Hello,

We fit out driving laboratories. Our next customer, a university, wants a single-seat racing simulator with a formula-style body, nose and front wing, on a six-axis motion base. It will be used indoors for driver trials. We expect to order three a year. The screen, projectors and simulation computer are ours; for the rest we can pay about €75,000 each.

The room has a concrete floor that may be drilled. Everything that moves must stay within 4.5 m by 4 m and under 3 m high. The machine may weigh 850 kg without its driver. Drivers weigh up to 100 kg, climb in from the right and steady themselves on the steering wheel, so allow 300 N there.

From mid-height, one axis at a time, we need 200 mm each way fore-and-aft and sideways, 150 mm up and down, and 15° each way in roll, pitch and yaw. Speeds are 0.4 m/s horizontally and 0.3 m/s vertically, with 4 m/s² of acceleration. The steering must push back with 8 N·m held and 20 N·m at peak. The brake must take at least 500 N from the foot before its stop. The pedals must adjust over 150 mm.

The supply is single-phase 230 V, 20 A, and 4.5 kW is the ceiling. Our computer connects by Ethernet (RJ45). The room's door switch has two 24 V break contacts and must join the emergency stop.

Any stop must bring the platform to rest within 0.3 s and must not let it drop. If the mains fails, the driver has to be back at boarding height within 20 s. The machine needs CE marking.

Please tell us what you propose.

Regards

**Design reasoning**

**What the moves ask for**

I estimate the moving platform at 310 kg, so with the driver it is 410 kg. Lifting it at 0.3 m/s while accelerating at 4 m/s² takes 410 × 13.8 × 0.3 = 1.7 kW, well inside the supply. The harder case is a horizontal jerk: the car sits high above its supports, and the overturning moment loads some supports far more than others. I estimate 2.7 kN at the worst one, to be confirmed by test.

**Six equal legs, not stacked slides**

One layout puts a fore-and-aft slide on a sideways slide, with a lift and a tilting frame on top. Each stage must carry and accelerate everything above it, and nearly every axis is a different design. Six legs between floor and platform share the load and are all alike. At three machines a year that gives at least 18 copies of each leg piece, which suits the price.

The feet stand in pairs on a radius of 855 mm, the heads on 590 mm, turned by 60°. The brief's single-axis moves take a leg from about 821 to 1,072 mm between joints. I give it 793 to 1,098 mm, a stroke of 305 mm, which leaves some 26 mm at each end for combined moves.

**A leg that closes short**

A motor in line with the screw is the simplest drive, but it adds at least its own 296 mm to the closed leg. The closed legs would then hold the joints 924 mm apart in height instead of 545 mm, and the driver would board 380 mm higher. So the motor lies beside the barrel and drives through a toothed belt.

The belt ratio is bounded on both sides. The motor gives 3.5 N·m, and the ball screw has 10 mm of lead at about 88 % efficiency.

- At 1:1 the leg holds 3.5 × 628 × 0.88 = 1.9 kN, too little for 2.7 kN without drawing on peak torque.
- At 2:1 and 3,000 rpm it runs at 250 mm/s, but 0.4 m/s sideways at 200 mm out needs 288 mm/s.
- At 24 to 36 teeth it gives 2.9 kN, 8.3 kN at peak, and 333 mm/s.

The rod is chromed C45 tube, 50 mm across, in a bronze bush. Barrel, piston and belt case are 6061, turned or milled, because 18 a year pay for no special tooling. Beyond each end of the stroke lie 10 mm of free run and a 20 mm polyurethane buffer.

**Joints that swing far**

Common rod ends tilt about 15°, and these legs swing further. Each end therefore has a clevis that turns in two tapered roller bearings, with a 20 mm pin across it. The rod is free to twist in the barrel.

At peak force the clevis journal sees 8.3 kN × 64 mm = 530 N·m, which is 200 MPa in its 30 mm diameter. That calls for quenched and tempered 42CrMo4. Two clevises share a corner block. The same block serves below and, upside down, above, so one sand-casting pattern in A356 yields 18 blocks a year. Milling them from solid would waste most of the metal. The bearing seats are bored through from one side, so they line up.

**A body that does not carry the driver**

The lower blocks stand on a 12 mm steel plate with six M12 anchors. The upper ones carry a welded ring of 60 × 80 × 3 mm tube. A lighter frame of 40 × 75 mm tube on top carries an 18 mm plywood deck. The deck covers 3 m²: about 38 kg in plywood against 71 kg in 3 mm steel, and this weight moves.

For the tub, a laminated shell would be stiffer for its weight, but it takes much handwork and our shop does no laminating. I choose rotationally moulded HDPE, 8 mm thick, and keep the driver's loads out of it. The seat sits on a steel yoke and stay, which also hold the harness. Their bolts clamp through steel sleeves in tub and plinth, down to bent steel risers. The roll hoop is nylon trim and protects nobody.

**Hands and feet**

The steering motor drives the wheel directly, with 10 N·m held and 25 N·m at peak. It stands on one 40 × 60 × 3 mm tube between the driver's legs. A 300 N pull on the wheel, 460 mm from the upright, gives 139 N·m and 15 MPa there.

The brake spring shortens by 21 mm at 49 N/mm from about 100 N of preload, so it ends at 1.13 kN. With levers of 79 and 140 mm that is some 640 N at the pad. Bronze seats rock on balls at both ends of the spring and keep it straight. The pedal box slides 180 mm in steps of 30 mm.

**The way aboard**

With the legs closed the deck is still 938 mm high, and the cockpit's side rises some 0.75 m above it. Two treads on the floor would leave rises of 313 mm; three make them 235 mm, with 233 mm left to the deck. Two more treads stand on the deck beside the cockpit and divide its side into three rises of about 250 mm. Both flights are glued from 18 mm plywood. A handrail of 30 mm square steel tube is bolted to the floor steps and runs 0.9 m above the edges of their treads.

At the deck's edge the floor steps would be in the platform's way. So they are pushed up only for getting on and off, and otherwise stand 1.75 m from the middle, where the platform reaches 1.65 m. With them there, the whole is 4.3 m wide. They are then 0.77 m from the deck, out of the driver's reach. So nobody drives alone: the operator pushes them up before the driver gets off, also after a stop or a mains failure. A stop can leave the deck up to 390 mm higher: the platform must then be lowered first, and a way down for the driver if the legs fail has still to be worked out.

**Stopping, and losing the mains**

A 325 V supply of 14 A feeds six drives. On a stop the drives halt the legs under power in a planned 0.1 s. The brakes set after 0.3 s, and power drops after 0.5 s. Each 9 N·m brake holds 9 × 1.5 × 628 = 8.5 kN at its leg, even without counting friction. The door switch and all stop buttons act on both channels of one safety relay.

Two 12 V batteries and an inverter keep the drives alive when the mains fails. The platform then comes down at 30 mm/s.

Motor cables run down each leg to the enclosure in the middle of the base. Apart from the camera's, the platform's leads hang in a free loop between glands, and the earth lead has the widest bow, so it would go taut last.

**Building and servicing**

The legs and blocks are completed on the bench. The floor plate, three blocks and the enclosure go down first, then the legs, the upper ring, the deck and the car. With the legs closed, each ball nut is greased through a plugged opening in its barrel. Belts can be inspected in place, but changing one means taking the leg to the bench.

**Check against the brief**

- Travel: met. About 236 mm sideways, 250 mm fore-and-aft, 195 mm vertically, 19° in roll and pitch, 22° in yaw, each from mid-height; asked are 200, 200 and 150 mm and 15°.
- Speed: met. 0.46 m/s sideways at 200 mm out, the slowest horizontal case, against 0.4 m/s; 0.40 m/s vertically at 150 mm up, against 0.3 m/s.
- Acceleration with a 100 kg driver: to be tested, 2.7 kN estimated against 2.9 kN rated.
- Space: met. About 3.5 × 3.3 m with full yaw added to full travel, and about 2.6 m high with heave and nose-down pitch together, within 4.5 × 4 m and 3 m.
- Mass: not shown yet, 770 kg estimated with the steps against 850 kg; to be weighed.
- Steering torque: met, 10 and 25 N·m against 8 and 20 N·m. 300 N at the wheel: low stress in the arm, the whole column to be tested.
- Brake: about 640 N, to be tested. Pedal adjustment: met, 180 mm against 150 mm.
- Supply: to be tested. The machine is rated at 4.5 kW, but all six legs at rated force and full speed would ask 6.6 kW of their motors, so the controller has to slow such moves until the machine draws no more than 4.5 kW. At 230 V that is 19.6 A of the 20 A even at a power factor of 1; the real factor has to be worked out.
- Ethernet and door switch: met, an RJ45 socket and a four-pole 24 V one for the two door contacts.
- Stop in 0.3 s without a drop: to be tested. The brakes act through the belts, so a broken belt would free its leg. Before release each ball screw needs a brake of its own that also sets when the belt breaks; this may lengthen the closed leg. Mains failure: 390 mm at 30 mm/s is 13 s, to be tested.
- CE marking: open until the risk assessment and technical file are done.
- Price: not costed; to be done against €75,000 before release. Repeated legs, one block pattern, cut and bent sheet, and plywood serve it.

Three weak spots remain. The deck, 938 mm up, and the steps on it have no guard rail: one must be added before release. Nothing yet keeps the platform still while the steps stand at the deck: before release the stop circuit needs a switch that closes only when they are back in their place. And the pedals can be moved only with the cover ahead of the cockpit taken off; how the driver can lift their index pin from the cockpit has still to be worked out. The model has none of these remedies yet: it still lacks the brakes on the ball screws, the switch for the steps, the guard rail, a way down for the driver if the legs fail, and a way to move the pedals with the cover on.

design.py (build123d, millimetres) builds the pieces and their assembly, and ends with product, the parts list, where each made piece names the folder of its shop programs. Its other words: bodies: what moves as one, the first standing still; joins: how the copies of a body hold; joints: a tree, each at 0 in the pose drawn; stops: copies that meet at the end of a range; loops: pins that close a linkage; couples: gears, screws, belts and cables; springs: their two ends; cables: drawn only; order: each copy with the way it comes from, and how far; show: about six seconds of the product at work; stands: false if it is held, hung or bolted down; mounted: what a wall, door or bench holds; beside: lies by the product; carries: the load of its use; yearly: how many are made in a year; spec: the ratings, loads, sizes and flows of such a product; drives: what moves each axis; tools: tool points with their payload; unit: two parts of one bought reducer or screw. Part 1 of 7:

FILE: design.py
"""Single-seater driving simulator: a formula tub on a deck, carried by six electric ball-screw legs.

+Y points to the nose and +X to the driver's right; the origin lies on the floor under the middle of the base.
"""

import functools
import math

from build123d import *


BREAK = 0.5  # edge break and lead-in
LEAD_IN = 1
FINE = 1.5  # pitch of the large fine threads
RELIEF = 4  # width of their reliefs
CLEAR = {3: 3.4, 4: 4.5, 5: 5.5, 6: 6.6, 8: 9, 10: 11, 12: 13.5}  # clearance holes
PITCH = {3: 0.5, 4: 0.7, 5: 0.8, 6: 1, 8: 1.25, 10: 1.5, 12: 1.75, 16: 2, 20: 2.5}
PILOT = {4: 2.8, 4.2: 3.2, 4.8: 3.5}  # for wood and tapping screws
SEAT_PRESS, JOURNAL_PRESS, DOWEL_PRESS, BUSH_PRESS = 0.05, 0.02, 0.02, 0.09  # interference in bored, ground, reamed and turned seats
CLINCH = {4: (5.4, 7.9, 2), 6: (8.7, 11, 4)}  # self-clinching nuts: hole, body, height
WELD_NUT, WELD_COLLAR = (17, 8), (12.5, 1.15)  # DIN 929 M10: across flats and overall height; the hole for its centring collar, and that collar's height
SIDES = (1, -1)

# Hexapod
FOOT_CORNERS = (-90, 30, 150)
HEAD_CORNERS = (-30, 90, 210)
FOOT_RADIUS, HEAD_RADIUS = 855, 590
PAIR = 112  # half the distance between the two joints of a corner
STROKE = 305
MOTOR_CLOCK = 20  # the motors of a pair are turned apart

# Floor plate
PLATE_T = 12
PLATE_CORNER = [(232, 737), (232, 992), (120, 1063)]  # across, outward
PLATE_TONGUE = 1320  # carries the battery box
PLATE_WINDOW = (440, 520)  # under the enclosure
ANCHOR_AT, ANCHOR_D, ANCHOR_HEIGHT = (200, 853), 12, 62

# Corner block: X across, Y outward from the joints, Z up from its sole
BLOCK_RISE, BLOCK_FOOT, BLOCK_SEAT = 98, 21, 16
BLOCK_SOLE = [(190, 20), (190, 110), (110, 190)]
BLOCK_BOLTS, BLOCK_BOLT, BLOCK_SPOT = [(42, 40), (66, 158)], 12, 26
BLOCK_DOWELS, DOWEL_D, DOWEL_LENGTH = [(0, 40), (0, 165)], 8, 24
DOWEL_HOLE = DOWEL_D + 0.2  # in the plates, where it takes up the scatter of the dowels' distance
PILLAR_R, PILLAR_SLOPE, PILLAR_FRONT, PILLAR_BACK = 42, 12, 56, 116
BLOCK_WEB, BLOCK_WEB_TOP = 16, 85
BLOCK_RIB, BLOCK_RIB_T = [(152, 100, 92), (112, 172, 50)], 14  # its ends: across, outward, high
DRAFT, CAST_R = 2, 4
SWIVEL_SPOT = 66

# Swivel clevis: Z along its shaft, from the middle of the pin
SWIVEL_D, SWIVEL_SEAT, SWIVEL_WIDTH, CUP_WIDTH, CUP_FLANGE, CUP_LIP = 30, 55, 17, 13, 59, 3.5  # tapered roller bearing 32006 to ISO 355
SWIVEL_RACE = (49, 39)  # the rollers' envelope at its large and its small end
FORK_GAP, FORK_WIDTH, FORK_THROAT, FORK_BACK, FORK_BLANK = 34.2, 62, 42, 52, 80
JOURNAL_STEP, JOURNAL_PLAY = 75, 0.02  # the front cone is pressed on; the rear one slides, so that the nut sets the preload
SPACER_D, SPACER_LENGTH = 40, 12
JOURNAL_END, SPACER_RECESS = 118, 4  # the journal runs right through the rear cone, into a recess of the spacer
STUD_D, STUD_END = 20, 160
PIN_D, PIN_PLAY, PIN_HEAD, PIN_HEAD_T, PIN_FLATS, PIN_THREAD, PIN_TAIL = 20, 0.03, 28, 6, 24, 12, 24
PIN_WASHER = (30, 13, 6)  # DIN 7349
THRUST_D, THRUST_T = 38, 2

# Eye, the same at both ends of a leg
EYE_R, EYE_WIDTH, EYE_NECK, EYE_SHOULDER, EYE_COLLAR = 24, 30, 46, 54, 58
EYE_THREAD, EYE_GROOVE, EYE_GROOVE_LENGTH, EYE_SHANK = 42, 39.5, 11, 30
EYE_MOUTH, EYE_MOUTH_DEPTH, EYE_LOCK = 42.2, 10, 5.5  # the bore that takes it, and where the set screw bears
EYE_DOWEL, EYE_DOWEL_AT, EYE_NUT = (4, 16), 25, (56, 8)  # the foot's eye is clocked by a dowel and held by a slotted nut DIN 70852
NEEDLE_D, NEEDLE_WIDTH = 26, 29.8  # drawn cup needle bearing HK2030

# Leg: Z along it from the foot pin, X toward the motor
CUP_D, CUP_FLOOR, CUP_BORE, CUP_TIE = 108, 73, 70, 72
CUP_DOWEL, CUP_DOWELS, CUP_DOWEL_DEPTH = (6, 16), [(0, 44), (0, -44)], 10
TIE_HOLES = [(x, y) for x in (20, -20) for y in (41, -41)]
CASE_BOTTOM, CASE_TOP, CASE_ROOF = 113, 165, 10
CASE_BACK, CASE_FRONT, CASE_WIDTH, CASE_R = -55, 179, 110, 12
CASE_NARROW, CASE_WIDE, CASE_STEP, CASE_END, POCKET_R = 66, 98, 64, 168, 8.5
BELT_COVER_T, BELT_COVER_FROM, COVER_HOLES = 6, 30, [(50, 44), (50, -44), (174, 0)]
BELT_CENTRES, BELT_ADJUST = 117, 4
TENSION_Z, TENSION_HEAD = 171, 3.5  # a screw in the housing's flange jacks the motor away
BELT_PITCH, BELT_WIDTH, BELT_BACK, BELT_BOTTOM = 5, 25, 2.2, 127  # HTD 385-5M-25
MOTOR_TEETH, SCREW_TEETH = 24, 36
PULLEY_BOTTOM, PULLEY_TOP, SHAFT_END = 124.5, 162, 125
HUB_NOSE = (24, 1.5)  # a hub's end is turned down, so that it bears on the shaft's shoulder and runs clear of the motor's face
KEY_LENGTH, KEY_MIDDLE = 25, 143  # DIN 6885
HOUSING_PILOT, HOUSING_FLANGE, HOUSING_TOP, HOUSING_BORE = 60, 12, 216, 41
THRUST_BORE, THRUST_SEAT, THRUST_WIDTH, THRUST_BOTTOM = 20, 47, 14, 178  # angular contact bearing 7204
RING_THREAD, RING_BORE, RING_HOLES = 52, 39, 45
LOCKNUT = (32, 9)
OVERRUN, BUFFER_T, BUFFER_BORES = 10, 20, (48, 56)  # free run past each end of the stroke, then a polyurethane buffer with room to bulge
SCREW_D, SCREW_LEAD, SCREW_SEAT, SCREW_TOP, SCREW_STUB = 25, 10, 16, 630, 12
NUT_D, NUT_FLANGE, NUT_HOLES, NUT_COLLAR, NUT_FLANGE_T, NUT_BODY = 40, 62, 51, 10, 12, 46  # DIN 69051
NUT_SEAT = 6.5  # the screw heads are sunk, so that the flange meets the buffer flat
NUT_PORT, NUT_PORT_DEPTH, GREASE_WAY = 27, 7, 3  # the nut's M6 grease port lies in a flat of its flange, so far from the axis
GREASE_PLUG = (12, 4.5, 15, 3)  # it shuts the barrel's opening to that port: thread, its length, head, height
PISTON_D, PISTON_LENGTH, PISTON_STEP, PISTON_LOCK = 64, 44, 24, 34
GUIDE_BAND, MAGNET_BAND = (62, 64.9, 26, 15), (60, 63.5, 18, 6)  # bore, outside, height on the piston, width
SLEEVE_LENGTH = 20.5
ROD_D, ROD_BORE, ROD_LENGTH, ROD_THREAD, ROD_THREAD_LENGTH = 50, 40, 457, 48, 20
BARREL_D, BARREL_BORE, BARREL_TOP, BARREL_THREAD, BARREL_THREAD_LENGTH = 75, 65, 662, 68, 20
HEAD_D, HEAD_TOP = 100, 712
SPANNER_HOLES = (80, 6, 8)  # in the head's face, to tighten head and barrel by: circle, diameter, depth
BUSH_D, BUSH_LENGTH, BUSH_PLAY, WIPER_D, WIPER_T = 56, 60, 0.16, 58, 7
NIPPLE_X, NIPPLE_AT, NIPPLE_PLUG = -38, 701, (4, 5)  # the rod's nipple stands on the head's face, over a cross hole that a set screw shuts
BREATHERS = (243, 611)  # one under the piston and one over it
RAIL_WIDTH, RAIL_HEIGHT, RAIL_WALL, RAIL_FROM, RAIL_TO, RAIL_SCREWS = 14, 10, 2, 205, 650, (227, 630)
SENSOR_LENGTH, SENSOR_STEP, SWITCH_STEP = 22, 24, 6  # the end sensors lie so far inside the stroke, the overtravel switches beyond it
GUARD_T, GUARD_WIDTH, GUARD_FROM, GUARD_REACH, GUARD_LIP = 3, 100, 120, -118, 205
JUNCTION_SIZE, JUNCTION_TOP, JUNCTION_EAR, JUNCTION_HOLES, JUNCTION_HOLE_Z = (44, 58, 78), 160, 3, 72, 134

# Servomotor: pilot 95, four M8 on 115, shaft 19 x 40
MOTOR_FLANGE, MOTOR_FLANGE_T, MOTOR_PILOT, MOTOR_HOLES, MOTOR_SHAFT = 105, 14, 95, 115, 19
MOTOR_D, MOTOR_CAP_D, MOTOR_CAP, MOTOR_LENGTH = 100, 112, 232, 296
MOTOR_PLUGS = [(-28, -18, 23), (-28, 18, 17)]  # power, feedback: x, y, thread; on the barrel's side, clear of the enclosure
PLUG_LENGTH, MOTOR_TIE = 52, 250

# Upper frame, a ring of box tube on three corner plates
DECK_BOTTOM = 1034
BEAM_W, BEAM_H, BEAM_WALL = 60, 80, 3
BEAM_SIDE, BEAM_END = 530, 760  # centre lines of the long and the short beams
REAR_BEAM_HALF, REAR_BEAM_BEVEL = 895, 24
CORNER_T, CORNER_PLATE = 12, [(295, 590), (185, 780)]
SPINE_X, FRONT_RIB_Y = 220, 477
BEAM_SLEEVE, RIB_SLEEVE = (20, 14), (14, 9)  # welded in where bolts pass, so that the tubes are not crushed
SPINE_WALL, FRAME_BOSS = 3, (24, 30)  # the deck is bolted from below into bosses, so that the spines' tension flanges stay whole

# Control enclosure
SHEET = 2
BOX_W, BOX_D, BOX_TOP, BOX_Y, BOX_LAP = 596, 650, 325, -30, 26
BOX_FOOT, BOX_LEDGE, BOX_SCREW_INSET, BOX_SCREW_Z = 50, 26, 16, (45, 295)
CHASSIS, CHASSIS_FIXINGS = (480, 580, 5), (400, 560)
FAN_SIZE, FAN_DEPTH, FAN_HOLES, REAR_FAN, FRONT_FAN = 120, 38, 105, (-125, 115), (0, 250)
SWITCH_PLATE, SWITCH_PLATE_AT, ISOLATOR_AT = (160, 170), (200, 112), (235, 160)
VENT_SLOT, VENT_GRID, VENT_AT, VENT_WINDOW = (16, 4), (8, 22, 11, 4), (186, 75), (90, 86, 3)  # rows of upright slots in the switch plate, and the rear wall's window behind them
GLAND_D, POWER_GLAND_D, REAR_GLANDS, LID_GLANDS, PENDANT_GLAND = 16, 20, [(-215, 50), (-255, 50), (-255, 90)], [(x, 10) for x in (-60, -20, 20, 60)], (255, 60)
STIFFENER_SCREWS = [(-80, -330), (-15, -330), (165, -300)]
STIFFENER_HALF, STIFFENER_Y, STIFFENER_WEB = 255, (-345, -282), 20  # an angle under the lid's rear edge
SOCKETS = [(-200, 70, 44), (-200, 130, 24), (-150, 130, 24)]  # mains, Ethernet and the room's interlock in the left wall: y, z, diameter
BUTTON_D, BUTTON_HOLE, BUTTON_THREAD, LID_BUTTON = 22, 22.3, 11, (240, 225)  # IEC 60947-5-1, for panels of 1 to 6
ISOLATOR_SIZE, BUTTON_SIZE, INLET_SIZE, NETWORK_SIZE = (20, 50, 28), (40, 40, 30), (30, 52, 40), (30, 26, 16)  # depth behind the panel, head, height
ISOLATOR_BLOCK, ISOLATOR_BLOCK_AT = (60, 70, 65), 10
EARTH_STUD, SIDE_EARTH_Z = 12, 200  # each panel has a stud of its own
CHASSIS_EARTH, LID_EARTH, FRONT_EARTH, REAR_EARTH, SWITCH_EARTH = (-150, 22), (-230, 0), (-200, 200), (0, 200), (160, 150)
DRIVE_SIZE, DRIVE_Y, DRIVE_PITCH = (66, 150, 200), 135, 76
LEG_CABLES = [(11, 60), (8, 100), (5, 135)]  # power, feedback, sensors: diameter, height of entry
INVERTER_SIZE, INVERTER_AT, INVERTER_HOLES = (260, 170, 60), (140, 145), (220, 130)  # inside the left wall
PENDANT_SIZE, PENDANT_AT = (80, 80, 65), (1400, 250)  # the operator's stop button, on a lead beyond the platform's sweep
UNIT_TAB, UNIT_TAB_T = 18, 2
UNITS = {"DC supply": (-115, -180, (200, 130, 130)), "Braking resistor": (25, -180, (40, 130, 70)), "Mains filter": (85, -180, (50, 130, 60))}  # x, y, size
DIN_Y, DIN_LENGTH, DIN_W, DIN_H, DIN_HOLES = -35, 540, 35, 7.5, 400  # EN 60715 top-hat rail
DIN_UNITS = {"Breaker": (246, 45, 70), "Second breaker": (199, 45, 70), "Contactor": (152, 45, 90), "Second contactor": (105, 45, 90), "Safety relay": (68, 23, 110),
             "Controller": (2, 100, 95), "Terminal block": (-78, 52, 48), "Control supply": (-137, 60, 125), "Charger": (-198, 55, 125),
             "Battery terminals": (-248, 40, 55)}  # x, width, height
BOARD_T, STANDOFF_LENGTH, BOARD_INSET, SOCKET_HEIGHT = 1.6, 12, 5, 7
BRAKE_BOARD, BRAKE_BOARD_AT, BRAKE_ROW, BRAKE_PITCH = (90, 130), (160, -185), 50, 13.5
BRAKE_SOCKETS = {"supply": (-28, -BRAKE_ROW), "safety": (-12, -BRAKE_ROW), "controller": (18, -BRAKE_ROW), **{k: (BRAKE_PITCH * (k - 2.5), BRAKE_ROW) for k in range(6)}}

# Battery box
BATTERY_BOX, BATTERY_Y, BATTERY_TOP, BATTERY_LIP = (266, 246), -1207, 290, 80
BATTERY_SIZE, BATTERY_STRAP, BATTERY_GLANDS, PACKER = (181, 77, 167), (30, 190, 3), [(77, 60), (-77, 60)], (100, 90)  # 12 V 18 Ah
BATTERY_POST, FUSE_SIZE, BATTERY_VENTS = (12, 6), (20, 20, 24), [(20 * k, BATTERY_TOP - 20, 6) for k in range(-2, 3)]

# Deck
PLY = 18
REBATE = PLY / 2
DECK_TOP, DECK_HALF, DECK_REAR, DECK_KNEE, DECK_FRONT, DECK_BEVEL = 1127, 980, -1327, -515, 515, 30
DECK_SEAM, SEAM_GAP = -890, 1
RIB_W, RIB_WALL, RIB_LAP, DECK_NUT = 40, 2.5, 12, (7, 9, 12)  # the rivet nuts' hole, head and length
OUTRIGGER_END, OUTRIGGER_SCREW, SHORT_RIB_END, SHORT_RIB_SCREW = 938, 880, 645, 560
FRONT_RIB_END, FRONT_RIB_SCREW, REAR_RIB_SCREWS = 370, 280, (880, 480)
GLAND_PLATE_W, GLAND_PLATE_T, DECK_GLANDS, DECK_EARTH, DECK_WAY = 80, 3, [(15, -9), (-15, -9), (0, 17), (55, 0)], 110, 60  # glands carry the loop; a stud earths the platform
LOOP_BOWS = (-200, -170, -140, 240)  # how far the leads to the deck bow out; the earth's bow is the widest, so that it is the last to go taut

# Plinth, risers and post
PLINTH_TOP, PLINTH_HALF, PLINTH_KNEE, PLINTH_FRONT, PLINTH_TAPER = 1336, 345, -430, 485, 5
RISER_T, RISER_HALF, RISER_FLANGE, RISER_FOOT, RISER_BOLT = 4, 245, 38, 88, 68
STAY_Y, SEAT_Y, POST_Y = -845, -625, 207
INNER_BOLT, OUTER_BOLT, POST_ROWS, CABLE_WAY = 35, 150, 130, 30
POST_SIZE, POST_WALL, POST_CAP = (160, 190), 4, 5
POST_HEAD, POST_HEAD_HOLES, POST_ACCESS = 8, (124, 144), 18
CRUSH_SLEEVE, SLEEVE_PLAY = (20, 11), 0.5  # steel carries the loaded bolts' clamp through plywood and plastic
REAR_LEAN = 4  # the rear plate follows the tub's bulkhead
REAR_PLATE = [(220, 0), (260, 130), (260, 555), (150, 555), (92, 678)]  # half width, height over the plinth
REAR_PLATE_CROWN, REAR_PLATE_RADII = 702, (300, 45, 12, 20)
BULKHEAD_SCREWS, PLINTH_SCREW_Z = (340, 360, 0, 1620), (1175, 1275)

# Bodywork; these are moulded hollow
TUB_REAR, TUB_FRONT, SHOULDER_Z, FOOTWELL_Z, NOSE_FLAT_Z = -1204, 550, 1890, 1478, 1468
TUB_WALL, NOSE_WALL, COVER_WALL, WING_WALL = 8, 6, 2.8, 3
COVER_SHEET = 4  # before it is drawn
POOL_R = 3  # the melt rounds the corners inside
RIVET_D, RIVET_LENGTH, RIVET_HEAD = 9, 14, 1  # for walls up to 3
SPREAD_D, SPREAD_T, SPREAD_THREAD, STUD_LENGTH = 20, 2, 10, 20  # in the thick walls, slotted rivet nuts that fold out four legs
# Rows: y, half width, underside, top, height of the widest line, fullness above and below it
TUB_ROWS = [(TUB_REAR, 252, 1270, 1900, 1520, 9, 3), (-1060, 268, 1270, 1918, 1520, 9, 3), (-880, 283, 1270, 1926, 1520, 8, 3), (-700, 286, 1272, 1884, 1525, 8, 3),
            (-560, 281, 1288, 1872, 1540, 7, 3), (-440, 270, 1362, 1870, 1570, 7, 3.1), (-310, 252, 1450, 1874, 1605, 6, 3.4), (-150, 227, 1482, 1880, 1625, 5.5, 3.8),
            (60, 200, 1470, 1882, 1620, 5, 4.5), (400, 166, 1466, 1882, 1620, 4.5, 4.5), (TUB_FRONT, 152, 1462, 1868, 1620, 4.5, 4.5)]
NOSE_ROWS = [(TUB_FRONT + RIVET_HEAD, 152, 1462, 1868, 1620, 4.5, 4.5), (730, 132, 1458, 1828, 1605, 4, 4.8), (900, 110, 1456, 1768, 1585, 3.5, 5),
             (1030, 88, 1459, 1700, 1565, 3, 4.6), (1105, 66, 1472, 1640, 1550, 2.6, 3.2), (1140, 44, 1492, 1592, 1540, 2.3, 2.4), (1155, 20, 1517, 1557, 1537, 2, 2)]
COVER_TOP = 1880
COVER_ROWS = [*TUB_ROWS[5:8], (60, 200, 1470, COVER_TOP, 1620, 5, 4.5), (400, 166, 1466, COVER_TOP, 1620, 4.5, 4.5), (500, 157, 1463, COVER_TOP, 1620, 4.5, 4.5),
              *NOSE_ROWS[1:5]]
COVER_SEAM, COVER_GAP = [(-166, 1850), (-125, 1795), (-40, 1740), (120, 1740)], 3  # a cubic curve in side view
COVER_SLOT, COVER_PILLARS, PILLAR_D = (267, 1799, 22), (125, 485), 16
COCKPIT = [(175, -960, 20), (200, -865, 20), (260, -850, 40), (260, -620, 300), (210, -250, 60)]  # half width, y, corner radius: the formula opening of 520
HATCH_W, HATCH_REAR, HATCH_FRONT, HATCH_R = 276, -163, 465, 30  # the driver's toes stand through it, under the damper cover
FLANK_HOLES, FLANK_RIM = [(-919, 1614, 40), (-5, 1634, 25), (430, 1624, 25), (528, 1538, 10)], 5  # y, z, diameter; the three large ones are countersunk
RIVET_HEADS, RIVET_DOME = [(256, -1155, 1471), (261, -1119, 1474), (258, -610, 1374)], (6, 2)  # painted over, so moulded in: radius, height
FLANK_WINDOWS, WINDOW_R = [(-1185, 1530, 64, 50, 234), (508, 1626, 44, 40, 138)], 5.5  # y, z, length, height, x that the cut reaches
NOSE_SCREWS = (160, 150, 0, 1615)
HOOP_HALF, HOOP_SLOPE, HOOP_R, HOOP_REAR, HOOP_FRONT, HOOP_WALL = 128, 21, 45, -1140, -1028, 8
HOOP_SCREW_Z, HOOP_SCREW_Y, HOOP_BOLT_X, HOOP_BRACKET_T = 1993, (-1118, -1058), 40, 4
HEADREST = (130, 85, 122)
FIN_X, FIN_WIDTH, FIN_SCREWS = 219, 26, (-1020, -955)
FIN_OUTLINE = [(-1042, 0), (-1042, 27), (-1018, 28), (-994, 16), (-988, 42), (-880, 10), (-880, 0)]
CAMERA_AT, CAMERA_D = (203, -1066), 40
KEEL_OUTLINE = [(402, 0), (406, -66), (515, -70), (548, -30), (548, 0)]
KEEL_HOLES, KEEL_WINDOW = [(440, -22), (470, -24)], [(498, -26), (498, -54), (520, -54), (530, -26)]
KEEL_WIDTH, KEEL_SEAT, KEEL_SCREWS = 60, 13, (425, 485)
WING_HALF, WING_TOP, WING_REAR, WING_CHORD = 600, 1412, 890, 310
WING_DEPTH, WING_RISE, WING_RAMP = 38, 28, (110, 230)
WING_EDGES, WING_SCREWS, WING_SCREW_Z = (14, 8), (1060, 1150), 1395  # radii of the leading and trailing edge
PYLON_X, PYLON_T, PYLON_SCREWS, PYLON_FRONT = 52, 18, (920, 1000), 1140
BODY_SLEEVE = (12, 7)  # steel carries the clamp of the nose's and the wing's screws
SPREADER, SPREADER_ENDS, SPREADER_SLOT = (40, 6), (900, 1192), (46, 7, 3)  # the wing's top skin lies on two bars, pushed in through slots in its leading edge
FLAP_INNER, FLAP_AT, FLAP_CHORD, FLAP_ANGLE = 372, (735, 1492), 190, 18
FLAP_DEPTH, FLAP_EDGES, FLAP_SCREWS = 20, (7, 2), (95, 150)
FENCE = [(700, 1414), (900, 1414), (900, 1445), (725, 1472), (700, 1455)]
FLAP_SCOOP, FENCE_T = (62, 1448, 40), 6
END_PLATE_T, END_PLATE_BOTTOM, END_PLATE_FOOT = 4, 1364, 32
END_PLATE = [(715, 1640), (815, 1640), (1005, 1497), (1230, 1515), (1255, 1492)]
END_PLATE_SLOT = ((837, 1523), (860, 1513), 5)  # its middle, one end and its width

# Seat, steering and pedals
SEAT_T, SEAT_WIDTH, SEAT_BACK, SEAT_PAN, SEAT_LIP = 5, 390, (-894, 1850), (-670, -540), (-420, 1426)
YOKE_T, YOKE_KNEE, YOKE_HALF = 6, 200, 232  # a steel yoke under the pan rises outside the hips, as the seat's sides and the lap straps' anchors
YOKE_SIDE, YOKE_R = [(-690, PLINTH_TOP), (-560, PLINTH_TOP), (-560, 1405), (-500, 1450), (-500, 1520), (-690, 1520)], 15
HIP_PAD, HIP_PAD_T, HIP_PAD_R = [(-585, 1395), (-562, 1395), (-495, 1446), (-495, 1525), (-695, 1525), (-695, 1470), (-585, 1470)], 20, 10
PAN_SCREWS, PAN_POCKET = (160, 60, 0, -610), 20  # the heads of the yoke's bolts lie in holes of the pan
STAY_UPRIGHT, STAY_FOOT, STAY_TOP, STAY_LIP, STAY_SCREW, STAY_T = -870, -825, 1870, -950, 40, 4
CUSHION_T, STRAP_W, STRAP_T, STRAP_X, STRAP_ANCHOR = 30, 50, 2, 95, -930
BELT_PLATE_T, BELT_PLATE_W, BELT_PLATE_TAIL, BELT_SLOT, BELT_BAR = 3, 66, 14, 6, 8  # the webbing is looped round the bar beyond the slot
BELT_PLATE_REACH = 44  # from the bolt to the end of its plate
LAP_Z, LAP_BUSH = 1412, (22, 3)
FOOT_W, FOOT_T, FOOT_FROM, FOOT_TO, FOOT_RAMP = 220, 8, 40, 510, 25  # the heels slide up its bevelled rear edge
GUIDE_W, GUIDE_H, GUIDE_FROM, GUIDE_TO, GUIDE_HOLES, GUIDE_SEAT = 42, 9.5, 170, 500, (23, 40), 5  # wide linear guide MGW15
RUNNER_SIZE, RUNNER_GAP, RUNNER_HOLES, RUNNERS_AT = (60, 55, 16), 3.4, (45, 20), (35, 100)
REACH, REACH_STEP, INDEX_AT, INDEX_D, INDEX_THREAD, INDEX_LIFT = (-120, 60), 30, (44, 68), 8, 16, 8  # the pedal box slides to suit the driver
STOP_PIN = (8, 20)
TRAY_T, TRAY_WIDTH, TRAY_SIDE, TRAY_REAR, TRAY_FRONT = 6, 200, 1595, -18, 145
PEDAL_X, PEDAL_PIVOT, PEDAL_STOP, PEDAL_SWING, PEDAL_T, PEDAL_SHAFT = 70, (300, 1540), 36, 14, 10, 16
PEDAL_OUTLINE = [(-25, -18), (18, -18), (18, 180), (-18, 180), (-18, 100), (-28, 55)]
PEDAL_HALF = 18
PEDAL_BUSH, PEDAL_PAD, PAD_AT, PAD_HOLES = (20, 14), (60, 76, 4), 140, 44
CLIP_D, CLIP_GROOVE = 12, (0.3, 1.65)  # DIN 6799, beyond the tray's side
SPRING_AT, SPRING_BORE, SPRING_SEAT, LOAD_CELL_T = 88, 20.5, (32, 4, 8), 16
THROTTLE_WIRE, BRAKE_WIRE, BRAKE_BORE = 2.5, 6, 29.5  # the brake starts at 65 N on the pad and is home at 640 N
BALL_D, BALL_AT, BALL_NECK, BALL_COLLAR, BALL_FLATS, BALL_THREAD = 10, 11, 5, 2.2, 8, 12.5  # ball stud DIN 71803 C10
ROCKER_FLANGE, ROCKER_SPIGOT, ROCKER_INSET, ROCKER_SOCKET = (42, 3), 11, 2, (10.2, 118)  # the balls' centres lie so far inside the brake spring's ends
LOAD_CELL_DROP = 10  # the load cell is in line with the brake spring when the pedal is home
ABUTMENT_T, ABUTMENT_Y, ABUTMENT_TOP = 8, 431, 1653
SENSOR_Z, SENSOR_REACH, PEDAL_MAGNET = 1594, 104, (6, 3)
WHEEL_AT, COLUMN_TILT, COLUMN_D, HUB_D, HUB_T, HUB_HOLES, HUB_PILOT, HUB_PILOT_T = (-330, 1800), 10, 38, 86, 8, 70, 30, 3  # six M5 on 70
RELEASE_LENGTH, RELEASE_FLATS, RELEASE_SLEEVE = 50, 38, (60, 38)  # the wheel's quick release: hexagon, and the sleeve that is pulled
SLIP_RING, SLIP_ROTOR, SLIP_EARS, SLIP_EAR_T = (90, 24), 52, 104, 3
WHEEL_SIZE, WHEEL_T, WHEEL_WINDOW, WHEEL_RIM = (260, 160, 35), 5, (46, 112, 15), 14
GRIP_SIZE, PADDLE_X = (32, 36, 80), 58
SERVO_SIZE, SERVO_LENGTH, SERVO_HOLES, SERVO_PILOT, SERVO_SHAFT, SERVO_SHOULDER, SERVO_KEY, SERVO_REACH = 110, 150, 90, 70, 19, 10, 35, 50
DASH_HALF = [(28, -168), (28, -88), (60, -60), (60, 60)]  # little wider than the servo: the knees pass on both sides
DASH_T, DASH_WAY = 6, (0, -72, 12)
STRUT, STRUT_Y, ARM_TOP, ARM_WAY = (40, 60, 3), 132, 1685, (-54, 25)  # the cables run inside strut and arm
DRIVER_STOP, DRIVER_STOP_LEAN, GASKET = (-150, -212, 1874), 8, (32, 22, 2)  # on the scuttle, in sight and outside the wheel's sweep
STOP_SEAT = (36, 4.5)  # a spot face thins the wall, so that the button clamps 5 with its gasket
COCKPIT_LEADS = [(5, 0, 10), (-6, 0, 8), (-1.5, 7, 5)]  # power, link and safe torque off in the conduit: x, y, diameter
HOOD_W, HOOD_WALL, HOOD_SIDE, SHELF_T = 80, 2.5, [(-80, 0), (90, 0), (90, 56), (-40, 90), (-80, 90)], 5
HOOD_SCREWS, HOOD_BOSS, HOOD_SLOT = (64, 136, 0, 14), (12, 14), (14, 42)
COCKPIT_BOARD, COCKPIT_BOARD_Y, COCKPIT_ROW = (110, 70), 19, 27
COCKPIT_SOCKETS = {name: (x, end * COCKPIT_ROW)
                   for name, x, end in (("link", -25, 1), ("load cell", 5, 1), ("throttle", 30, 1), ("paddles", -38, -1), ("servo", -15, -1), ("stop", 35, -1))}

# Boarding steps; a flight is given by its width, its rise and the number of its treads
STEP_GOING = 285
FLOOR_STEPS, FLOOR_STEPS_AT = (600, 235, 3), (1750, -830)  # in their place beyond the platform's sweep; for boarding they are pushed up to the deck
DECK_STEPS, DECK_STEPS_AT = (300, 250, 2), (505, -315)  # beside the cockpit
HANDRAIL, HANDRAIL_ENDS, HANDRAIL_WASHER = (30, 30, 2), (-170, 910), (24, 8.4, 2)
HANDRAIL_POST, HANDRAIL_BOLTS = (-215, 975), (-175, -45)  # heights from the tread beside the post


def both(points):
    """The points and their mirror images across X, in order round an outline."""
    return [*points, *((-x, y) for x, y in reversed(points))]


def grid(across, along, x=0, y=0):
    """The four corners of a rectangle about a point."""
    return [(x + a * across / 2, y + b * along / 2) for a in SIDES for b in SIDES]


# Sizes that follow from those above

BEAM_BOTTOM = DECK_BOTTOM - BEAM_H
HEAD_Z = BEAM_BOTTOM - CORNER_T - BLOCK_RISE
CUP_SEAT = SWIVEL_WIDTH - CUP_WIDTH + CUP_LIP  # from a cone's back face to the spot face under its cup's flange
BELT_COVER_Z = CASE_BOTTOM - BELT_COVER_T
BARREL_BOTTOM = CASE_TOP + HOUSING_FLANGE
RING_BOTTOM = THRUST_BOTTOM + 2 * THRUST_WIDTH
PISTON_CLOSED = HOUSING_TOP + BUFFER_T + OVERRUN + NUT_FLANGE_T
HEAD_BOTTOM = PISTON_CLOSED + PISTON_LENGTH + STROKE + OVERRUN + BUFFER_T
LEG_CLOSED = PISTON_CLOSED + PISTON_STEP + ROD_LENGTH + EYE_SHOULDER
GREASE_PORT = PISTON_CLOSED - NUT_FLANGE_T / 2
NUT_RELIEF = NUT_BODY - PISTON_STEP + RELIEF
SIDE_BEAM_HALF = (BEAM_END - BEAM_SIDE / 2) / math.sin(math.radians(60))
END_BEAM_HALF = (BEAM_SIDE - BEAM_END / 2) / math.sin(math.radians(60))
FRONT_BOLT_X = (BEAM_SIDE - FRONT_RIB_Y / 2) / math.cos(math.radians(30))
FRONT_BOLT_ALONG = FRONT_RIB_Y * math.cos(math.radians(30)) - FRONT_BOLT_X / 2
MOTOR_SQUARE = MOTOR_HOLES / math.sqrt(2)
GUARD_PATH = [(CASE_BACK - GUARD_T / 2, GUARD_FROM), (CASE_BACK - GUARD_T / 2, CASE_TOP + GUARD_T), (GUARD_REACH, CASE_TOP + GUARD_T), (GUARD_REACH, GUARD_LIP)]
BEAM = (BEAM_W, BEAM_H, BEAM_WALL)
REAR_BEAM_CUT = dict(start=-REAR_BEAM_HALF, end=REAR_BEAM_HALF, bevels=(-REAR_BEAM_BEVEL, REAR_BEAM_BEVEL))
SIDE_BEAM_CUT = dict(start=-SIDE_BEAM_HALF, end=SIDE_BEAM_HALF, mitres=(-30, 30))
FRONT_BEAM_CUT = dict(start=-END_BEAM_HALF, end=END_BEAM_HALF, mitres=(-30, 30))
CORNER_BEAM_CUT = dict(start=-END_BEAM_HALF, end=END_BEAM_HALF - BEAM_W / 2 / math.sin(math.radians(60)), mitres=(-30, -30))
BOX_REAR, BOX_FRONT, LID_Z = BOX_Y - BOX_D / 2, BOX_Y + BOX_D / 2, BOX_TOP - SHEET
BOX_END_PATH = both([(BOX_W / 2 - SHEET / 2, -BOX_LAP), (BOX_W / 2 - SHEET / 2, -SHEET / 2)])
BOX_SIDE_X = BOX_W / 2 - 1.5 * SHEET
BOX_SIDE_PATH = [(BOX_SIDE_X - BOX_FOOT, PLATE_T + SHEET / 2), (BOX_SIDE_X, PLATE_T + SHEET / 2), (BOX_SIDE_X, LID_Z - SHEET / 2), (BOX_SIDE_X - BOX_LEDGE, LID_Z - SHEET / 2)]
BOX_FIXINGS = grid(2 * (BOX_SIDE_X - BOX_FOOT + 10), BOX_D - 200, 0, BOX_Y)
LID_SCREWS = [(side * (BOX_SIDE_X - BOX_LEDGE + 10), BOX_Y + k * (BOX_D / 2 - 25)) for side in SIDES for k in (-1, 0, 1)]
ENCLOSURE_FIXINGS = BOX_FIXINGS + grid(*CHASSIS_FIXINGS)
CHASSIS_Z = PLATE_T + CHASSIS[2]
DRIVE_X = [DRIVE_PITCH * k for k in (2.5, -2.5, 0.5, 1.5, -1.5, -0.5)]  # by leg
UNIT_SCREWS = [(x, y + side * (size[1] + UNIT_TAB) / 2) for x, y, size in [*((x, DRIVE_Y, DRIVE_SIZE) for x in DRIVE_X), *UNITS.values()] for side in SIDES]
DIN_SCREWS = [(side * DIN_HOLES / 2, DIN_Y) for side in SIDES]
LEG_GLANDS = [(x, z) for x in DRIVE_X for _, z in LEG_CABLES[1:]]
POWER_GLANDS = [(x, LEG_CABLES[0][1]) for x in DRIVE_X]
INVERTER_SCREWS = grid(*INVERTER_HOLES, *INVERTER_AT)
STIFFENER_PATH = [*((y, LID_Z - SHEET / 2) for y in STIFFENER_Y), (STIFFENER_Y[1], LID_Z - STIFFENER_WEB)]
SWITCH_SCREWS = grid(SWITCH_PLATE[0] - 20, SWITCH_PLATE[1] - 20, *SWITCH_PLATE_AT)
BATTERY_X = BATTERY_BOX[0] / 2 - SHEET / 2
BATTERY_TRAY_PATH = both([(BATTERY_X, BATTERY_TOP - BATTERY_LIP + 12), (BATTERY_X, PLATE_T + SHEET / 2)])
BATTERY_END_PATH = both([(BATTERY_X - SHEET, -BOX_LAP), (BATTERY_X - SHEET, -SHEET / 2)])
BATTERY_LID_PATH = both([(BATTERY_X + SHEET, BATTERY_TOP - BATTERY_LIP - 2 * SHEET), (BATTERY_X + SHEET, BATTERY_TOP - SHEET / 2)])
BATTERY_Z = PLATE_T + SHEET
BATTERY_FIXINGS = [(0, BATTERY_Y + side * (BATTERY_SIZE[1] + CLEAR[8] / 2)) for side in SIDES]
BATTERY_SCREWS = [(side * (BATTERY_BOX[1] / 2 - BOX_SCREW_INSET), z) for z in (BOX_SCREW_Z[0], BATTERY_TOP - BATTERY_LIP + 4) for side in SIDES]

PANEL_Z = DECK_TOP - PLY
RIB = (RIB_W, PANEL_Z - DECK_BOTTOM, RIB_WALL)
REAR_RIB_Y = DECK_REAR + PLY + RIB_W / 2
OUTRIGGER_Y = (DECK_SEAM + RIB_LAP, DECK_KNEE + RIB_LAP)
CABLE_Y, GLAND_PLATE_Z = POST_Y - POST_ROWS / 2, DECK_BOTTOM + 10
RISER_Y = (STAY_Y, SEAT_Y, CABLE_Y, CABLE_Y + POST_ROWS)
RISER_PATH = [(-RISER_FOOT, DECK_TOP + RISER_T / 2), (-RISER_FLANGE, DECK_TOP + RISER_T / 2), (-RISER_FLANGE, PLINTH_TOP - PLY - RISER_T / 2),
              (RISER_FLANGE, PLINTH_TOP - PLY - RISER_T / 2)]
RISER_BOLTS = [(side * SPINE_X, y - RISER_BOLT) for y in RISER_Y for side in SIDES]
FRAME_BOLTS = both([(SPINE_X, -BEAM_SIDE), (FRONT_BOLT_X, FRONT_RIB_Y)])
DECK_SCREWS = both([*((x, REAR_RIB_Y) for x in REAR_RIB_SCREWS), *((OUTRIGGER_SCREW, y) for y in OUTRIGGER_Y), (SHORT_RIB_SCREW, 0), (FRONT_RIB_SCREW, FRONT_RIB_Y)])
STAY_BOLTS, SEAT_BOLTS = both([(OUTER_BOLT, STAY_Y), (INNER_BOLT, STAY_Y)]), both([(OUTER_BOLT, SEAT_Y)])
POST_BOLTS, FOOT_SCREWS = [at for y in RISER_Y[2:] for at in both([(INNER_BOLT, y)])], grid(*POST_HEAD_HOLES, 0, POST_Y)
SLEEVE_HOLE, BODY_SLEEVE_HOLE = CRUSH_SLEEVE[0] + SLEEVE_PLAY, BODY_SLEEVE[0] + SLEEVE_PLAY
DECK_OUTLINE = both([(DECK_HALF, DECK_REAR), (DECK_HALF, DECK_KNEE), (DECK_HALF - (DECK_FRONT - DECK_KNEE) * math.tan(math.radians(DECK_BEVEL)), DECK_FRONT)])
LEAN = math.tan(math.radians(REAR_LEAN))
PLINTH_OUTLINE = both([(PLINTH_HALF, TUB_REAR), (PLINTH_HALF, PLINTH_KNEE), (PLINTH_HALF - (PLINTH_FRONT - PLINTH_KNEE) * math.tan(math.radians(PLINTH_TAPER)), PLINTH_FRONT)])
PLINTH_SCREWS = both([(PLINTH_HALF - PLY / 2, z) for z in PLINTH_SCREW_Z])
HOOP_Y = (HOOP_REAR + HOOP_FRONT - HOOP_WALL) / 2
HOOP_BRACKET_Z = SHOULDER_Z + RIVET_HEAD + HOOP_BRACKET_T / 2
HOOP_BRACKET_PATH = both([(HOOP_HALF - (z - SHOULDER_Z) * math.tan(math.radians(HOOP_SLOPE)) - (HOOP_WALL + HOOP_BRACKET_T / 2) / math.cos(math.radians(HOOP_SLOPE)), z)
                          for z in (HOOP_SCREW_Z + 15, HOOP_BRACKET_Z)])
SHOULDER_NUTS, STRAP_BOLTS = [*both([(HOOP_BOLT_X, HOOP_Y)]), CAMERA_AT], both([(STRAP_X, STRAP_ANCHOR)])
FIN_HOLES = both([(FIN_X, y) for y in FIN_SCREWS])
PYLON_HOLES = both([(PYLON_X, y) for y in PYLON_SCREWS])
PYLON_HEIGHT, SPREADER_TOP = NOSE_FLAT_Z - RIVET_HEAD - WING_TOP - WING_RISE, WING_TOP + WING_RISE - WING_WALL
SPREADER_SLOTS, SPREADER_SLOT_DEPTH = [(side * PYLON_X, WING_REAR + WING_CHORD, SPREADER_TOP - SPREADER[1] / 2) for side in SIDES], WING_EDGES[0] + 1
RECESS_Z = COVER_SEAM[-1][1]
END_PLATE_X = WING_HALF + RIVET_HEAD
END_PLATE_PATH = [(END_PLATE_X + END_PLATE_T / 2, END_PLATE[0][1]), (END_PLATE_X + END_PLATE_T / 2, END_PLATE_BOTTOM + END_PLATE_T / 2),
                  (END_PLATE_X + END_PLATE_FOOT, END_PLATE_BOTTOM + END_PLATE_T / 2)]
TUB_FLOOR, FOOT_TOP = PLINTH_TOP + TUB_WALL, FOOTWELL_Z + TUB_WALL + FOOT_T
TRAY_Z = FOOT_TOP + RUNNER_SIZE[2] + TRAY_T
RUNNER_Y, INDEX_Y = [PEDAL_PIVOT[0] + y for y in RUNNERS_AT], PEDAL_PIVOT[0] + INDEX_AT[1]
RUNNER_SCREWS = [at for y in RUNNER_Y for at in grid(*RUNNER_HOLES, 0, y)]
GUIDE_SCREWS = both([(GUIDE_HOLES[0] / 2, y) for y in range(GUIDE_FROM + 25, GUIDE_TO, GUIDE_HOLES[1])])
STOP_PIN_AT = (-(GUIDE_W + STOP_PIN[0]) / 2 - 1, RUNNER_Y[1] + REACH[1] + (RUNNER_SIZE[1] + STOP_PIN[0]) / 2)
ARM_Z, SHELF_TOP = ARM_TOP - STRUT[1] / 2, ARM_TOP + SHELF_T
YOKE_TOP = TUB_FLOOR + YOKE_T
YOKE_PATH = both([(-YOKE_HALF - YOKE_T / 2, YOKE_SIDE[-1][1]), (-YOKE_HALF - YOKE_T / 2, YOKE_TOP + YOKE_HALF - YOKE_KNEE), (-YOKE_KNEE, YOKE_TOP - YOKE_T / 2)])
SEAT_PATH = [SEAT_BACK, *((y, YOKE_TOP + SEAT_T / 2) for y in SEAT_PAN), SEAT_LIP]
TRAY_PATH = both([(TRAY_WIDTH / 2 - TRAY_T / 2, TRAY_SIDE), (TRAY_WIDTH / 2 - TRAY_T / 2, TRAY_Z - TRAY_T / 2)])
SPRING_Z, SPRING_FROM = PEDAL_PIVOT[1] + SPRING_AT, PEDAL_PIVOT[0] + PEDAL_HALF + SPRING_SEAT[1]
LOAD_CELL_Z = SPRING_Z - LOAD_CELL_DROP
ABUTMENT_HOLES = [(PEDAL_X, SPRING_Z), (-PEDAL_X, LOAD_CELL_Z)]
PEDAL_BALL, CELL_BALL = Vector(-PEDAL_X, PEDAL_PIVOT[0] + PEDAL_HALF + BALL_AT, SPRING_Z), Vector(-PEDAL_X, ABUTMENT_Y - LOAD_CELL_T - BALL_AT, LOAD_CELL_Z)
BRAKE_WAY = (CELL_BALL - PEDAL_BALL).normalized()
SOCKET_TIP = BALL_D / 2 / math.sin(math.radians(ROCKER_SOCKET[1] / 2))  # beyond the ball's centre
THROTTLE_SPRING, BRAKE_SPRING = ABUTMENT_Y - SPRING_SEAT[1] - SPRING_FROM, (CELL_BALL - PEDAL_BALL).length + 2 * ROCKER_INSET  # fitted lengths
COLUMN_END = HUB_PILOT_T - RELEASE_LENGTH  # along the column from the back of the wheel
SERVO_FACE = COLUMN_END - BREAK - SERVO_REACH
RIBS = {
    "spine": dict(start=REAR_RIB_Y + RIB_W / 2, end=FRONT_RIB_Y - RIB_W / 2, through=[y - RISER_BOLT for y in RISER_Y], bolted=[-BEAM_SIDE], wall=SPINE_WALL),
    "rear_rib": dict(start=PLY + 2 - DECK_HALF, end=DECK_HALF - PLY - 2, nuts=[side * x for x in REAR_RIB_SCREWS for side in SIDES]),
    "front_rib": dict(start=-FRONT_RIB_END, end=FRONT_RIB_END, nuts=[FRONT_RIB_SCREW, -FRONT_RIB_SCREW], bolted=[FRONT_BOLT_X, -FRONT_BOLT_X]),
    "outrigger": dict(start=SPINE_X + RIB_W / 2, end=OUTRIGGER_END, nuts=[OUTRIGGER_SCREW]),
    "short_outrigger": dict(start=SPINE_X + RIB_W / 2, end=SHORT_RIB_END, nuts=[SHORT_RIB_SCREW]),
    "cross_rib": dict(start=RIB_W / 2 - SPINE_X, end=SPINE_X - RIB_W / 2),
}
STEP_SLOPE = math.degrees(math.atan(FLOOR_STEPS[1] / STEP_GOING))
HANDRAIL_POSTS = [((k + 0.5) * STEP_GOING, (FLOOR_STEPS[2] - k) * FLOOR_STEPS[1]) for k in (0, FLOOR_STEPS[2] - 1)]  # beside the top tread and the lowest
HANDRAIL_HOLES = [(x, y + z, CLEAR[8]) for x, y in HANDRAIL_POSTS for z in HANDRAIL_BOLTS]

UP = (Align.CENTER, Align.CENTER, Align.MIN)
DOWN = (Align.CENTER, Align.CENTER, Align.MAX)


def half_section(*corners):
    """The half section of a turned piece from its corners (diameter, height[, chamfer])."""
    at = [Vector(c[0] / 2, c[1]) for c in corners]
    points = []
    for k, corner in enumerate(corners):
        neighbours = (at[k - 1], at[(k + 1) % len(at)])
        points += [at[k] + (n - at[k]).normalized() * corner[2] for n in neighbours] if len(corner) > 2 else [at[k]]
    with BuildSketch(Plane.XZ) as section:
        with BuildLine():
            Polyline(points, close=True)
        make_face()
    return section.sketch


def make_ring(outside, bore, height, edge=0):
    """Washers, bands, bushes and bearing rings, standing on z = 0."""
    edge = (edge,) if edge else ()
    with BuildPart() as ring:
        revolve(half_section((bore, 0, *edge), (outside, 0, *edge), (outside, height, *edge), (bore, height, *edge)), Axis.Z)
    return ring.part


def bend_radius(thickness):
    return 1.5 * thickness


def beside(path, distance):
    """The path moved to its left."""
    ways = [(Vector(b) - Vector(a)).normalized() for a, b in zip(path, path[1:])]
    lefts = [Vector(-way.Y, way.X) for way in (ways[0], *ways, ways[-1])]
    return [tuple(Vector(p) + (a + b) * (distance / (1 + a.dot(b))))[:2] for p, a, b in zip(path, lefts, lefts[1:])]


def bent_edge(plane, path, thickness, radius=None):
    """The edge of a sheet that is bent along a centre line."""
    with BuildSketch(plane) as edge:
        with BuildLine():
            FilletPolyline(*path, radius=radius or bend_radius(thickness) + thickness / 2)
        trace(line_width=thickness)
    return edge.sketch


def box_tube(width, height, wall, start, end, mitres=(0, 0), bevels=(0, 0)):
    """A length of box tube along X, with its ends sawn at an angle about Z (mitres) or Y (bevels)."""
    with BuildPart() as tube:
        with BuildSketch(Plane.YZ.offset(start - 2 * height)):
            RectangleRounded(width, height, 2 * wall)
            RectangleRounded(width - 2 * wall, height - 2 * wall, wall, mode=Mode.SUBTRACT)
        extrude(amount=end - start + 4 * height)
        for x, mitre, bevel, keep in zip((start, end), mitres, bevels, (Keep.TOP, Keep.BOTTOM)):
            split(bisect_by=Plane((x, 0, 0), z_dir=(1, -math.tan(math.radians(mitre)), -math.tan(math.radians(bevel)))), keep=keep)
    return tube.part


# ---------------------------------------------------------------- standard parts

def make_cap_screw(d, length):
    head, key = {3: (5.5, 2.5), 4: (7, 3), 5: (8.5, 4), 6: (10, 5), 8: (13, 6), 10: (16, 8), 12: (18, 10)}[d]
    with BuildPart() as screw:
        revolve(half_section((0, -length), (d, -length, BREAK), (d, 0), (head, 0), (head, d, d / 10), (0, d)), Axis.Z)
        with BuildSketch(Plane.XY.offset(d)):
            RegularPolygon(key / 2, 6, major_radius=False)
        extrude(amount=-0.55 * d, mode=Mode.SUBTRACT)
    return screw.part


def make_button_screw(d, length):
    head, high, key = {4: (7.6, 2.2, 2.5), 5: (9.5, 2.75, 3), 6: (10.5, 3.3, 4), 10: (17.5, 5.5, 6)}[d]
    with BuildPart() as screw:
        revolve(half_section((0, -length), (d, -length, BREAK), (d, 0), (head, 0), (head, 0.15 * high), (0.8 * head, 0.55 * high), (d, high), (0, high)), Axis.Z)
        with BuildSketch(Plane.XY.offset(high)):
            RegularPolygon(key / 2, 6, major_radius=False)
        extrude(amount=-0.6 * high, mode=Mode.SUBTRACT)
    return screw.part


def make_sunk_screw(d, length, head=None):
    head = head or 2.24 * d
    with BuildPart() as screw:
        revolve(half_section((0, -length), (d, -length, BREAK), (d, (d - head) / 2), (head, 0), (0, 0)), Axis.Z)
        with BuildSketch():
            RegularPolygon(0.3 * d, 6, major_radius=False)
        extrude(amount=-0.4 * d, mode=Mode.SUBTRACT)
    return screw.part

def make_hexagon_screw(d, length, flats, high):
    with BuildPart() as screw:
        revolve(half_section((0, -length), (d, -length, BREAK), (d, 0), (0, 0)), Axis.Z)
        with BuildSketch():
            RegularPolygon(flats / 2, 6, major_radius=False)
        extrude(amount=high)
    return screw.part


def make_tapping_screw(d, length):
    with BuildPart() as screw:
        revolve(half_section((0, -length), (d / 5, -length), (d, 0.8 * d - length), (d, 0), (1.9 * d, 0), (1.9 * d, 0.48 * d), (1.25 * d, 0.83 * d), (0, 0.83 * d)), Axis.Z)
        with Locations((0, 0, 0.83 * d)), PolarLocations(0, 2, 0, 180):
            Box(d, d / 5, 0.8 * d, mode=Mode.SUBTRACT)
    return screw.part


def make_rivet_nut():
    """M6; its head stands on z = 0."""
    with BuildPart() as nut:
        revolve(half_section((6, -RIVET_LENGTH), (RIVET_D, -RIVET_LENGTH, BREAK), (RIVET_D, 0), (13, 0), (13, RIVET_HEAD), (6, RIVET_HEAD)), Axis.Z)
    return nut.part


def make_spread_nut(wall):
    """Slotted M6 rivet nut as it is set: four legs lie folded against the back of the wall."""
    end = -wall - SPREAD_T - SPREAD_THREAD
    with BuildPart() as nut:
        with Locations((0, 0, -wall)), PolarLocations(0, 2, 0, 180):
            Box(SPREAD_D, 6, SPREAD_T, align=DOWN)
        revolve(half_section((0, end), (RIVET_D, end, BREAK), (RIVET_D, 0), (16, 0), (16, RIVET_HEAD), (0, RIVET_HEAD)), Axis.Z)
        with Locations((0, 0, RIVET_HEAD)):
            CounterBoreHole(6 / 2, CLEAR[6] / 2, RIVET_HEAD + wall + SPREAD_T)
    return nut.part


def make_set_screw(d, length):
    with BuildPart() as screw:
        revolve(half_section((0, -length), (d, -length, 0.1 * d), (d, 0), (0, 0)), Axis.Z)
        with BuildSketch():
            RegularPolygon(d / 4, 6, major_radius=False)
        extrude(amount=-0.4 * d, mode=Mode.SUBTRACT)
    return screw.part


def make_nut(d, locking=True):
    flats, high = {5: (8, 4.7), 8: (13, 6.8), 10: (16, 8.4), 12: (18, 10.8), 20: (30, 18)}[d]
    with BuildPart() as nut:
        with BuildSketch():
            RegularPolygon(flats / 2, 6, major_radius=False)
        extrude(amount=high)
        if locking:
            with Locations((0, 0, high)):
                Cone(0.47 * flats, 0.4 * flats, 0.3 * d, align=UP)
        Hole(d / 2)
    return nut.part


def make_weld_nut():
    """As welded: its body stands on z = 0, and its collar lies in the sheet below."""
    (flats, height), (hole, collar) = WELD_NUT, WELD_COLLAR
    with BuildPart() as nut:
        with BuildSketch():
            RegularPolygon(flats / 2, 6, major_radius=False)
        extrude(amount=height - collar)
        Cylinder((hole - 0.1) / 2, collar, align=DOWN)
        Hole(10 / 2)
    return nut.part


def make_clinch_nut(d):
    """Its body stands on z = 0, and its shank is pressed into the sheet below."""
    hole, body, height = CLINCH[d]
    with BuildPart() as nut:
        revolve(half_section((d, -0.9), (hole, -0.9), (hole, 0), (body, 0), (body, height), (d, height)), Axis.Z)
    return nut.part


def make_deck_nut():
    """Countersunk M5 rivet nut, flush with z = 0."""
    hole, head, length = DECK_NUT
    with BuildPart() as nut:
        revolve(half_section((5, -length), (hole, -length, BREAK), (hole, (hole - head) / 2), (head, 0), (5, 0)), Axis.Z)
    return nut.part


def make_earth_stud():
    """Self-clinching; its head is flush with z = 0."""
    with BuildPart() as stud:
        revolve(half_section((0, 0), (5, 0), (5, EARTH_STUD, 0.6), (0, EARTH_STUD)), Axis.Z)
    return stud.part


def make_washer(d):
    return make_ring(*{5: (10, 5.3, 1), 6: (12, 6.4, 1.6), 8: (16, 8.4, 1.6), 12: (24, 13, 2.5)}[d])


def make_pin(d, length):
    with BuildPart() as pin:
        revolve(half_section((0, 0), (d, 0, d / 10), (d, length, d / 10), (0, length)), Axis.Z)
    return pin.part


def make_key(size):
    """Parallel key along Z, standing out along +X from the floor of its seat."""
    with BuildPart() as key:
        with BuildSketch(Plane.YZ):
            SlotOverall(KEY_LENGTH, size, rotation=90)
        extrude(amount=size)
    return key.part


def key_floor(shaft):
    size = key_size(shaft)
    return shaft / 2 - size / 2 - 0.5


def key_size(shaft):
    return 6 if shaft > 17 else 5


# ---------------------------------------------------------------- corner blocks and joints

def corners_of(solid, hollow):
    """The edges where two faces of a solid meet in a hollow corner, or in a proud one."""
    normals = {}
    for face in solid.faces():
        for edge in face.edges():
            normals.setdefault(edge, []).append(face.normal_at(edge @ 0.5))
    return [edge for edge, (a, *b) in normals.items() if b and a.dot(b[0]) < 0.98 and solid.is_inside(edge @ 0.5 + (a - b[0]) * 0.3) == hollow]


def block_casting(sink=0):
    """The corner block as it leaves the sand; sink is the stock under its sole."""
    lean = math.tan(math.radians(DRAFT))
    middle, top = (PILLAR_FRONT + PILLAR_BACK) / 2, BLOCK_RISE + PILLAR_R
    with BuildPart() as casting:
        with BuildSketch(Plane.XZ.offset(-middle)):
            with BuildLine():
                crown = CenterArc((PAIR, BLOCK_RISE), PILLAR_R, PILLAR_SLOPE, 180 - 2 * PILLAR_SLOPE)
                spread = (PILLAR_R + (BLOCK_RISE - BLOCK_FOOT / 2) * math.sin(math.radians(PILLAR_SLOPE))) / math.cos(math.radians(PILLAR_SLOPE))
                Polyline(crown @ 1, (PAIR - spread, BLOCK_FOOT / 2), (PAIR + spread, BLOCK_FOOT / 2), crown @ 0)
            make_face()
        extrude(amount=PILLAR_BACK, both=True)
        with BuildSketch(Plane.YZ):
            Polygon(*[(y + way * (z - BLOCK_RISE) * lean, z)
                      for y, way, z in ((PILLAR_FRONT + 1, 1, 0), (PILLAR_BACK - 1, -1, 0), (PILLAR_BACK - 1, -1, top + 1), (PILLAR_FRONT + 1, 1, top + 1))], align=None)
        extrude(amount=2 * PAIR, mode=Mode.INTERSECT)
        (x0, y0, z0), (x1, y1, z1) = BLOCK_RIB
        rib = Plane((x0, y0, 0), x_dir=(x1 - x0, y1 - y0, 0))
        length = math.hypot(x1 - x0, y1 - y0)
        for slope, high in ((0, (BLOCK_FOOT / 2, BLOCK_FOOT / 2)), (1, (z0, z1))):
            with BuildSketch(Plane(rib.from_local_coords((length / 2, 0, sum(high) / 2)), x_dir=rib.x_dir * length + Vector(0, 0, high[1] - high[0]),
                                   z_dir=rib.x_dir * (high[0] - high[1]) + Vector(0, 0, length))):
                RectangleRounded(length + 14 * (1 - slope), BLOCK_RIB_T + 6 * (1 - slope), 5 + 3 * (1 - slope))
        loft(ruled=True)
        mirror(about=Plane.YZ)
        with BuildSketch(Plane.YZ):
            with Locations((middle, 0)):
                Trapezoid(BLOCK_WEB + 2 * BLOCK_WEB_TOP * lean, BLOCK_WEB_TOP, 90 - DRAFT, align=(Align.CENTER, Align.MIN))
            fillet(vertices().group_by(Axis.Y)[-1], BLOCK_WEB / 3)
        extrude(amount=PAIR, both=True)
        with BuildSketch(Plane.XY.offset(-sink)) as sole:
            Polygon(*both(BLOCK_SOLE), align=None)
            fillet(vertices(), BLOCK_FOOT)
            if sink:
                offset(amount=sink * lean)
        extrude(amount=BLOCK_FOOT + sink, taper=DRAFT)
        fillet(corners_of(casting.part, hollow=True), CAST_R)
    return casting.part


def make_corner_block():
    with BuildPart() as block:
        add(block_casting())
        for y, way in ((PILLAR_FRONT + CUP_SEAT, -1), (PILLAR_BACK - CUP_SEAT, 1)):
            with Locations(*[Plane((side * PAIR, y, BLOCK_RISE), z_dir=(0, way, 0)) for side in SIDES]):
                Cylinder(SWIVEL_SPOT / 2, PILLAR_BACK, align=UP, mode=Mode.SUBTRACT)
                Cylinder((SWIVEL_SEAT - SEAT_PRESS) / 2, PILLAR_BACK - PILLAR_FRONT, align=DOWN, mode=Mode.SUBTRACT)
        with Locations(*[(x, y, BLOCK_FOOT) for x, y in both(BLOCK_BOLTS)]):
            CounterBoreHole(CLEAR[BLOCK_BOLT] / 2, BLOCK_SPOT / 2, BLOCK_FOOT - BLOCK_SEAT, BLOCK_FOOT + 1)
        with Locations(*BLOCK_DOWELS):
            Hole((DOWEL_D - DOWEL_PRESS) / 2, BLOCK_FOOT + 1)
    return block.part


def make_swivel_cup():
    """Flanged outer ring of a tapered roller bearing; the cone stands out beyond the flange, with its back face on z = 0."""
    (large, small), face = SWIVEL_RACE, SWIVEL_WIDTH - CUP_WIDTH
    mouth = large - (large - small) * face / SWIVEL_WIDTH
    with BuildPart() as cup:
        revolve(half_section((mouth + 0.1, face), (CUP_FLANGE, face), (CUP_FLANGE, CUP_SEAT), (SWIVEL_SEAT, CUP_SEAT), (SWIVEL_SEAT, SWIVEL_WIDTH, LEAD_IN),
                             (small + 0.1, SWIVEL_WIDTH)), Axis.Z)
    return cup.part


def make_swivel_cone():
    """Its inner ring with the rollers."""
    large, small = SWIVEL_RACE
    with BuildPart() as cone:
        revolve(half_section((SWIVEL_D, 0, LEAD_IN), (large, 0, LEAD_IN), (small, SWIVEL_WIDTH, LEAD_IN), (SWIVEL_D, SWIVEL_WIDTH, LEAD_IN)), Axis.Z)
    return cone.part


def clevis_blank():
    tight, sliding, seat_end = SWIVEL_D + JOURNAL_PRESS, SWIVEL_D - JOURNAL_PLAY, -JOURNAL_END
    with BuildPart() as blank:
        revolve(half_section((0, EYE_R), (FORK_BLANK, EYE_R), (FORK_BLANK, -FORK_BACK), (SPACER_D, -FORK_BACK), (SPACER_D, -PILLAR_FRONT), (tight, -PILLAR_FRONT),
                             (tight, -JOURNAL_STEP), (sliding, -JOURNAL_STEP), (sliding, seat_end, LEAD_IN), (STUD_D, seat_end), (STUD_D, -STUD_END, 2), (0, -STUD_END)), Axis.Z)
    return blank.part
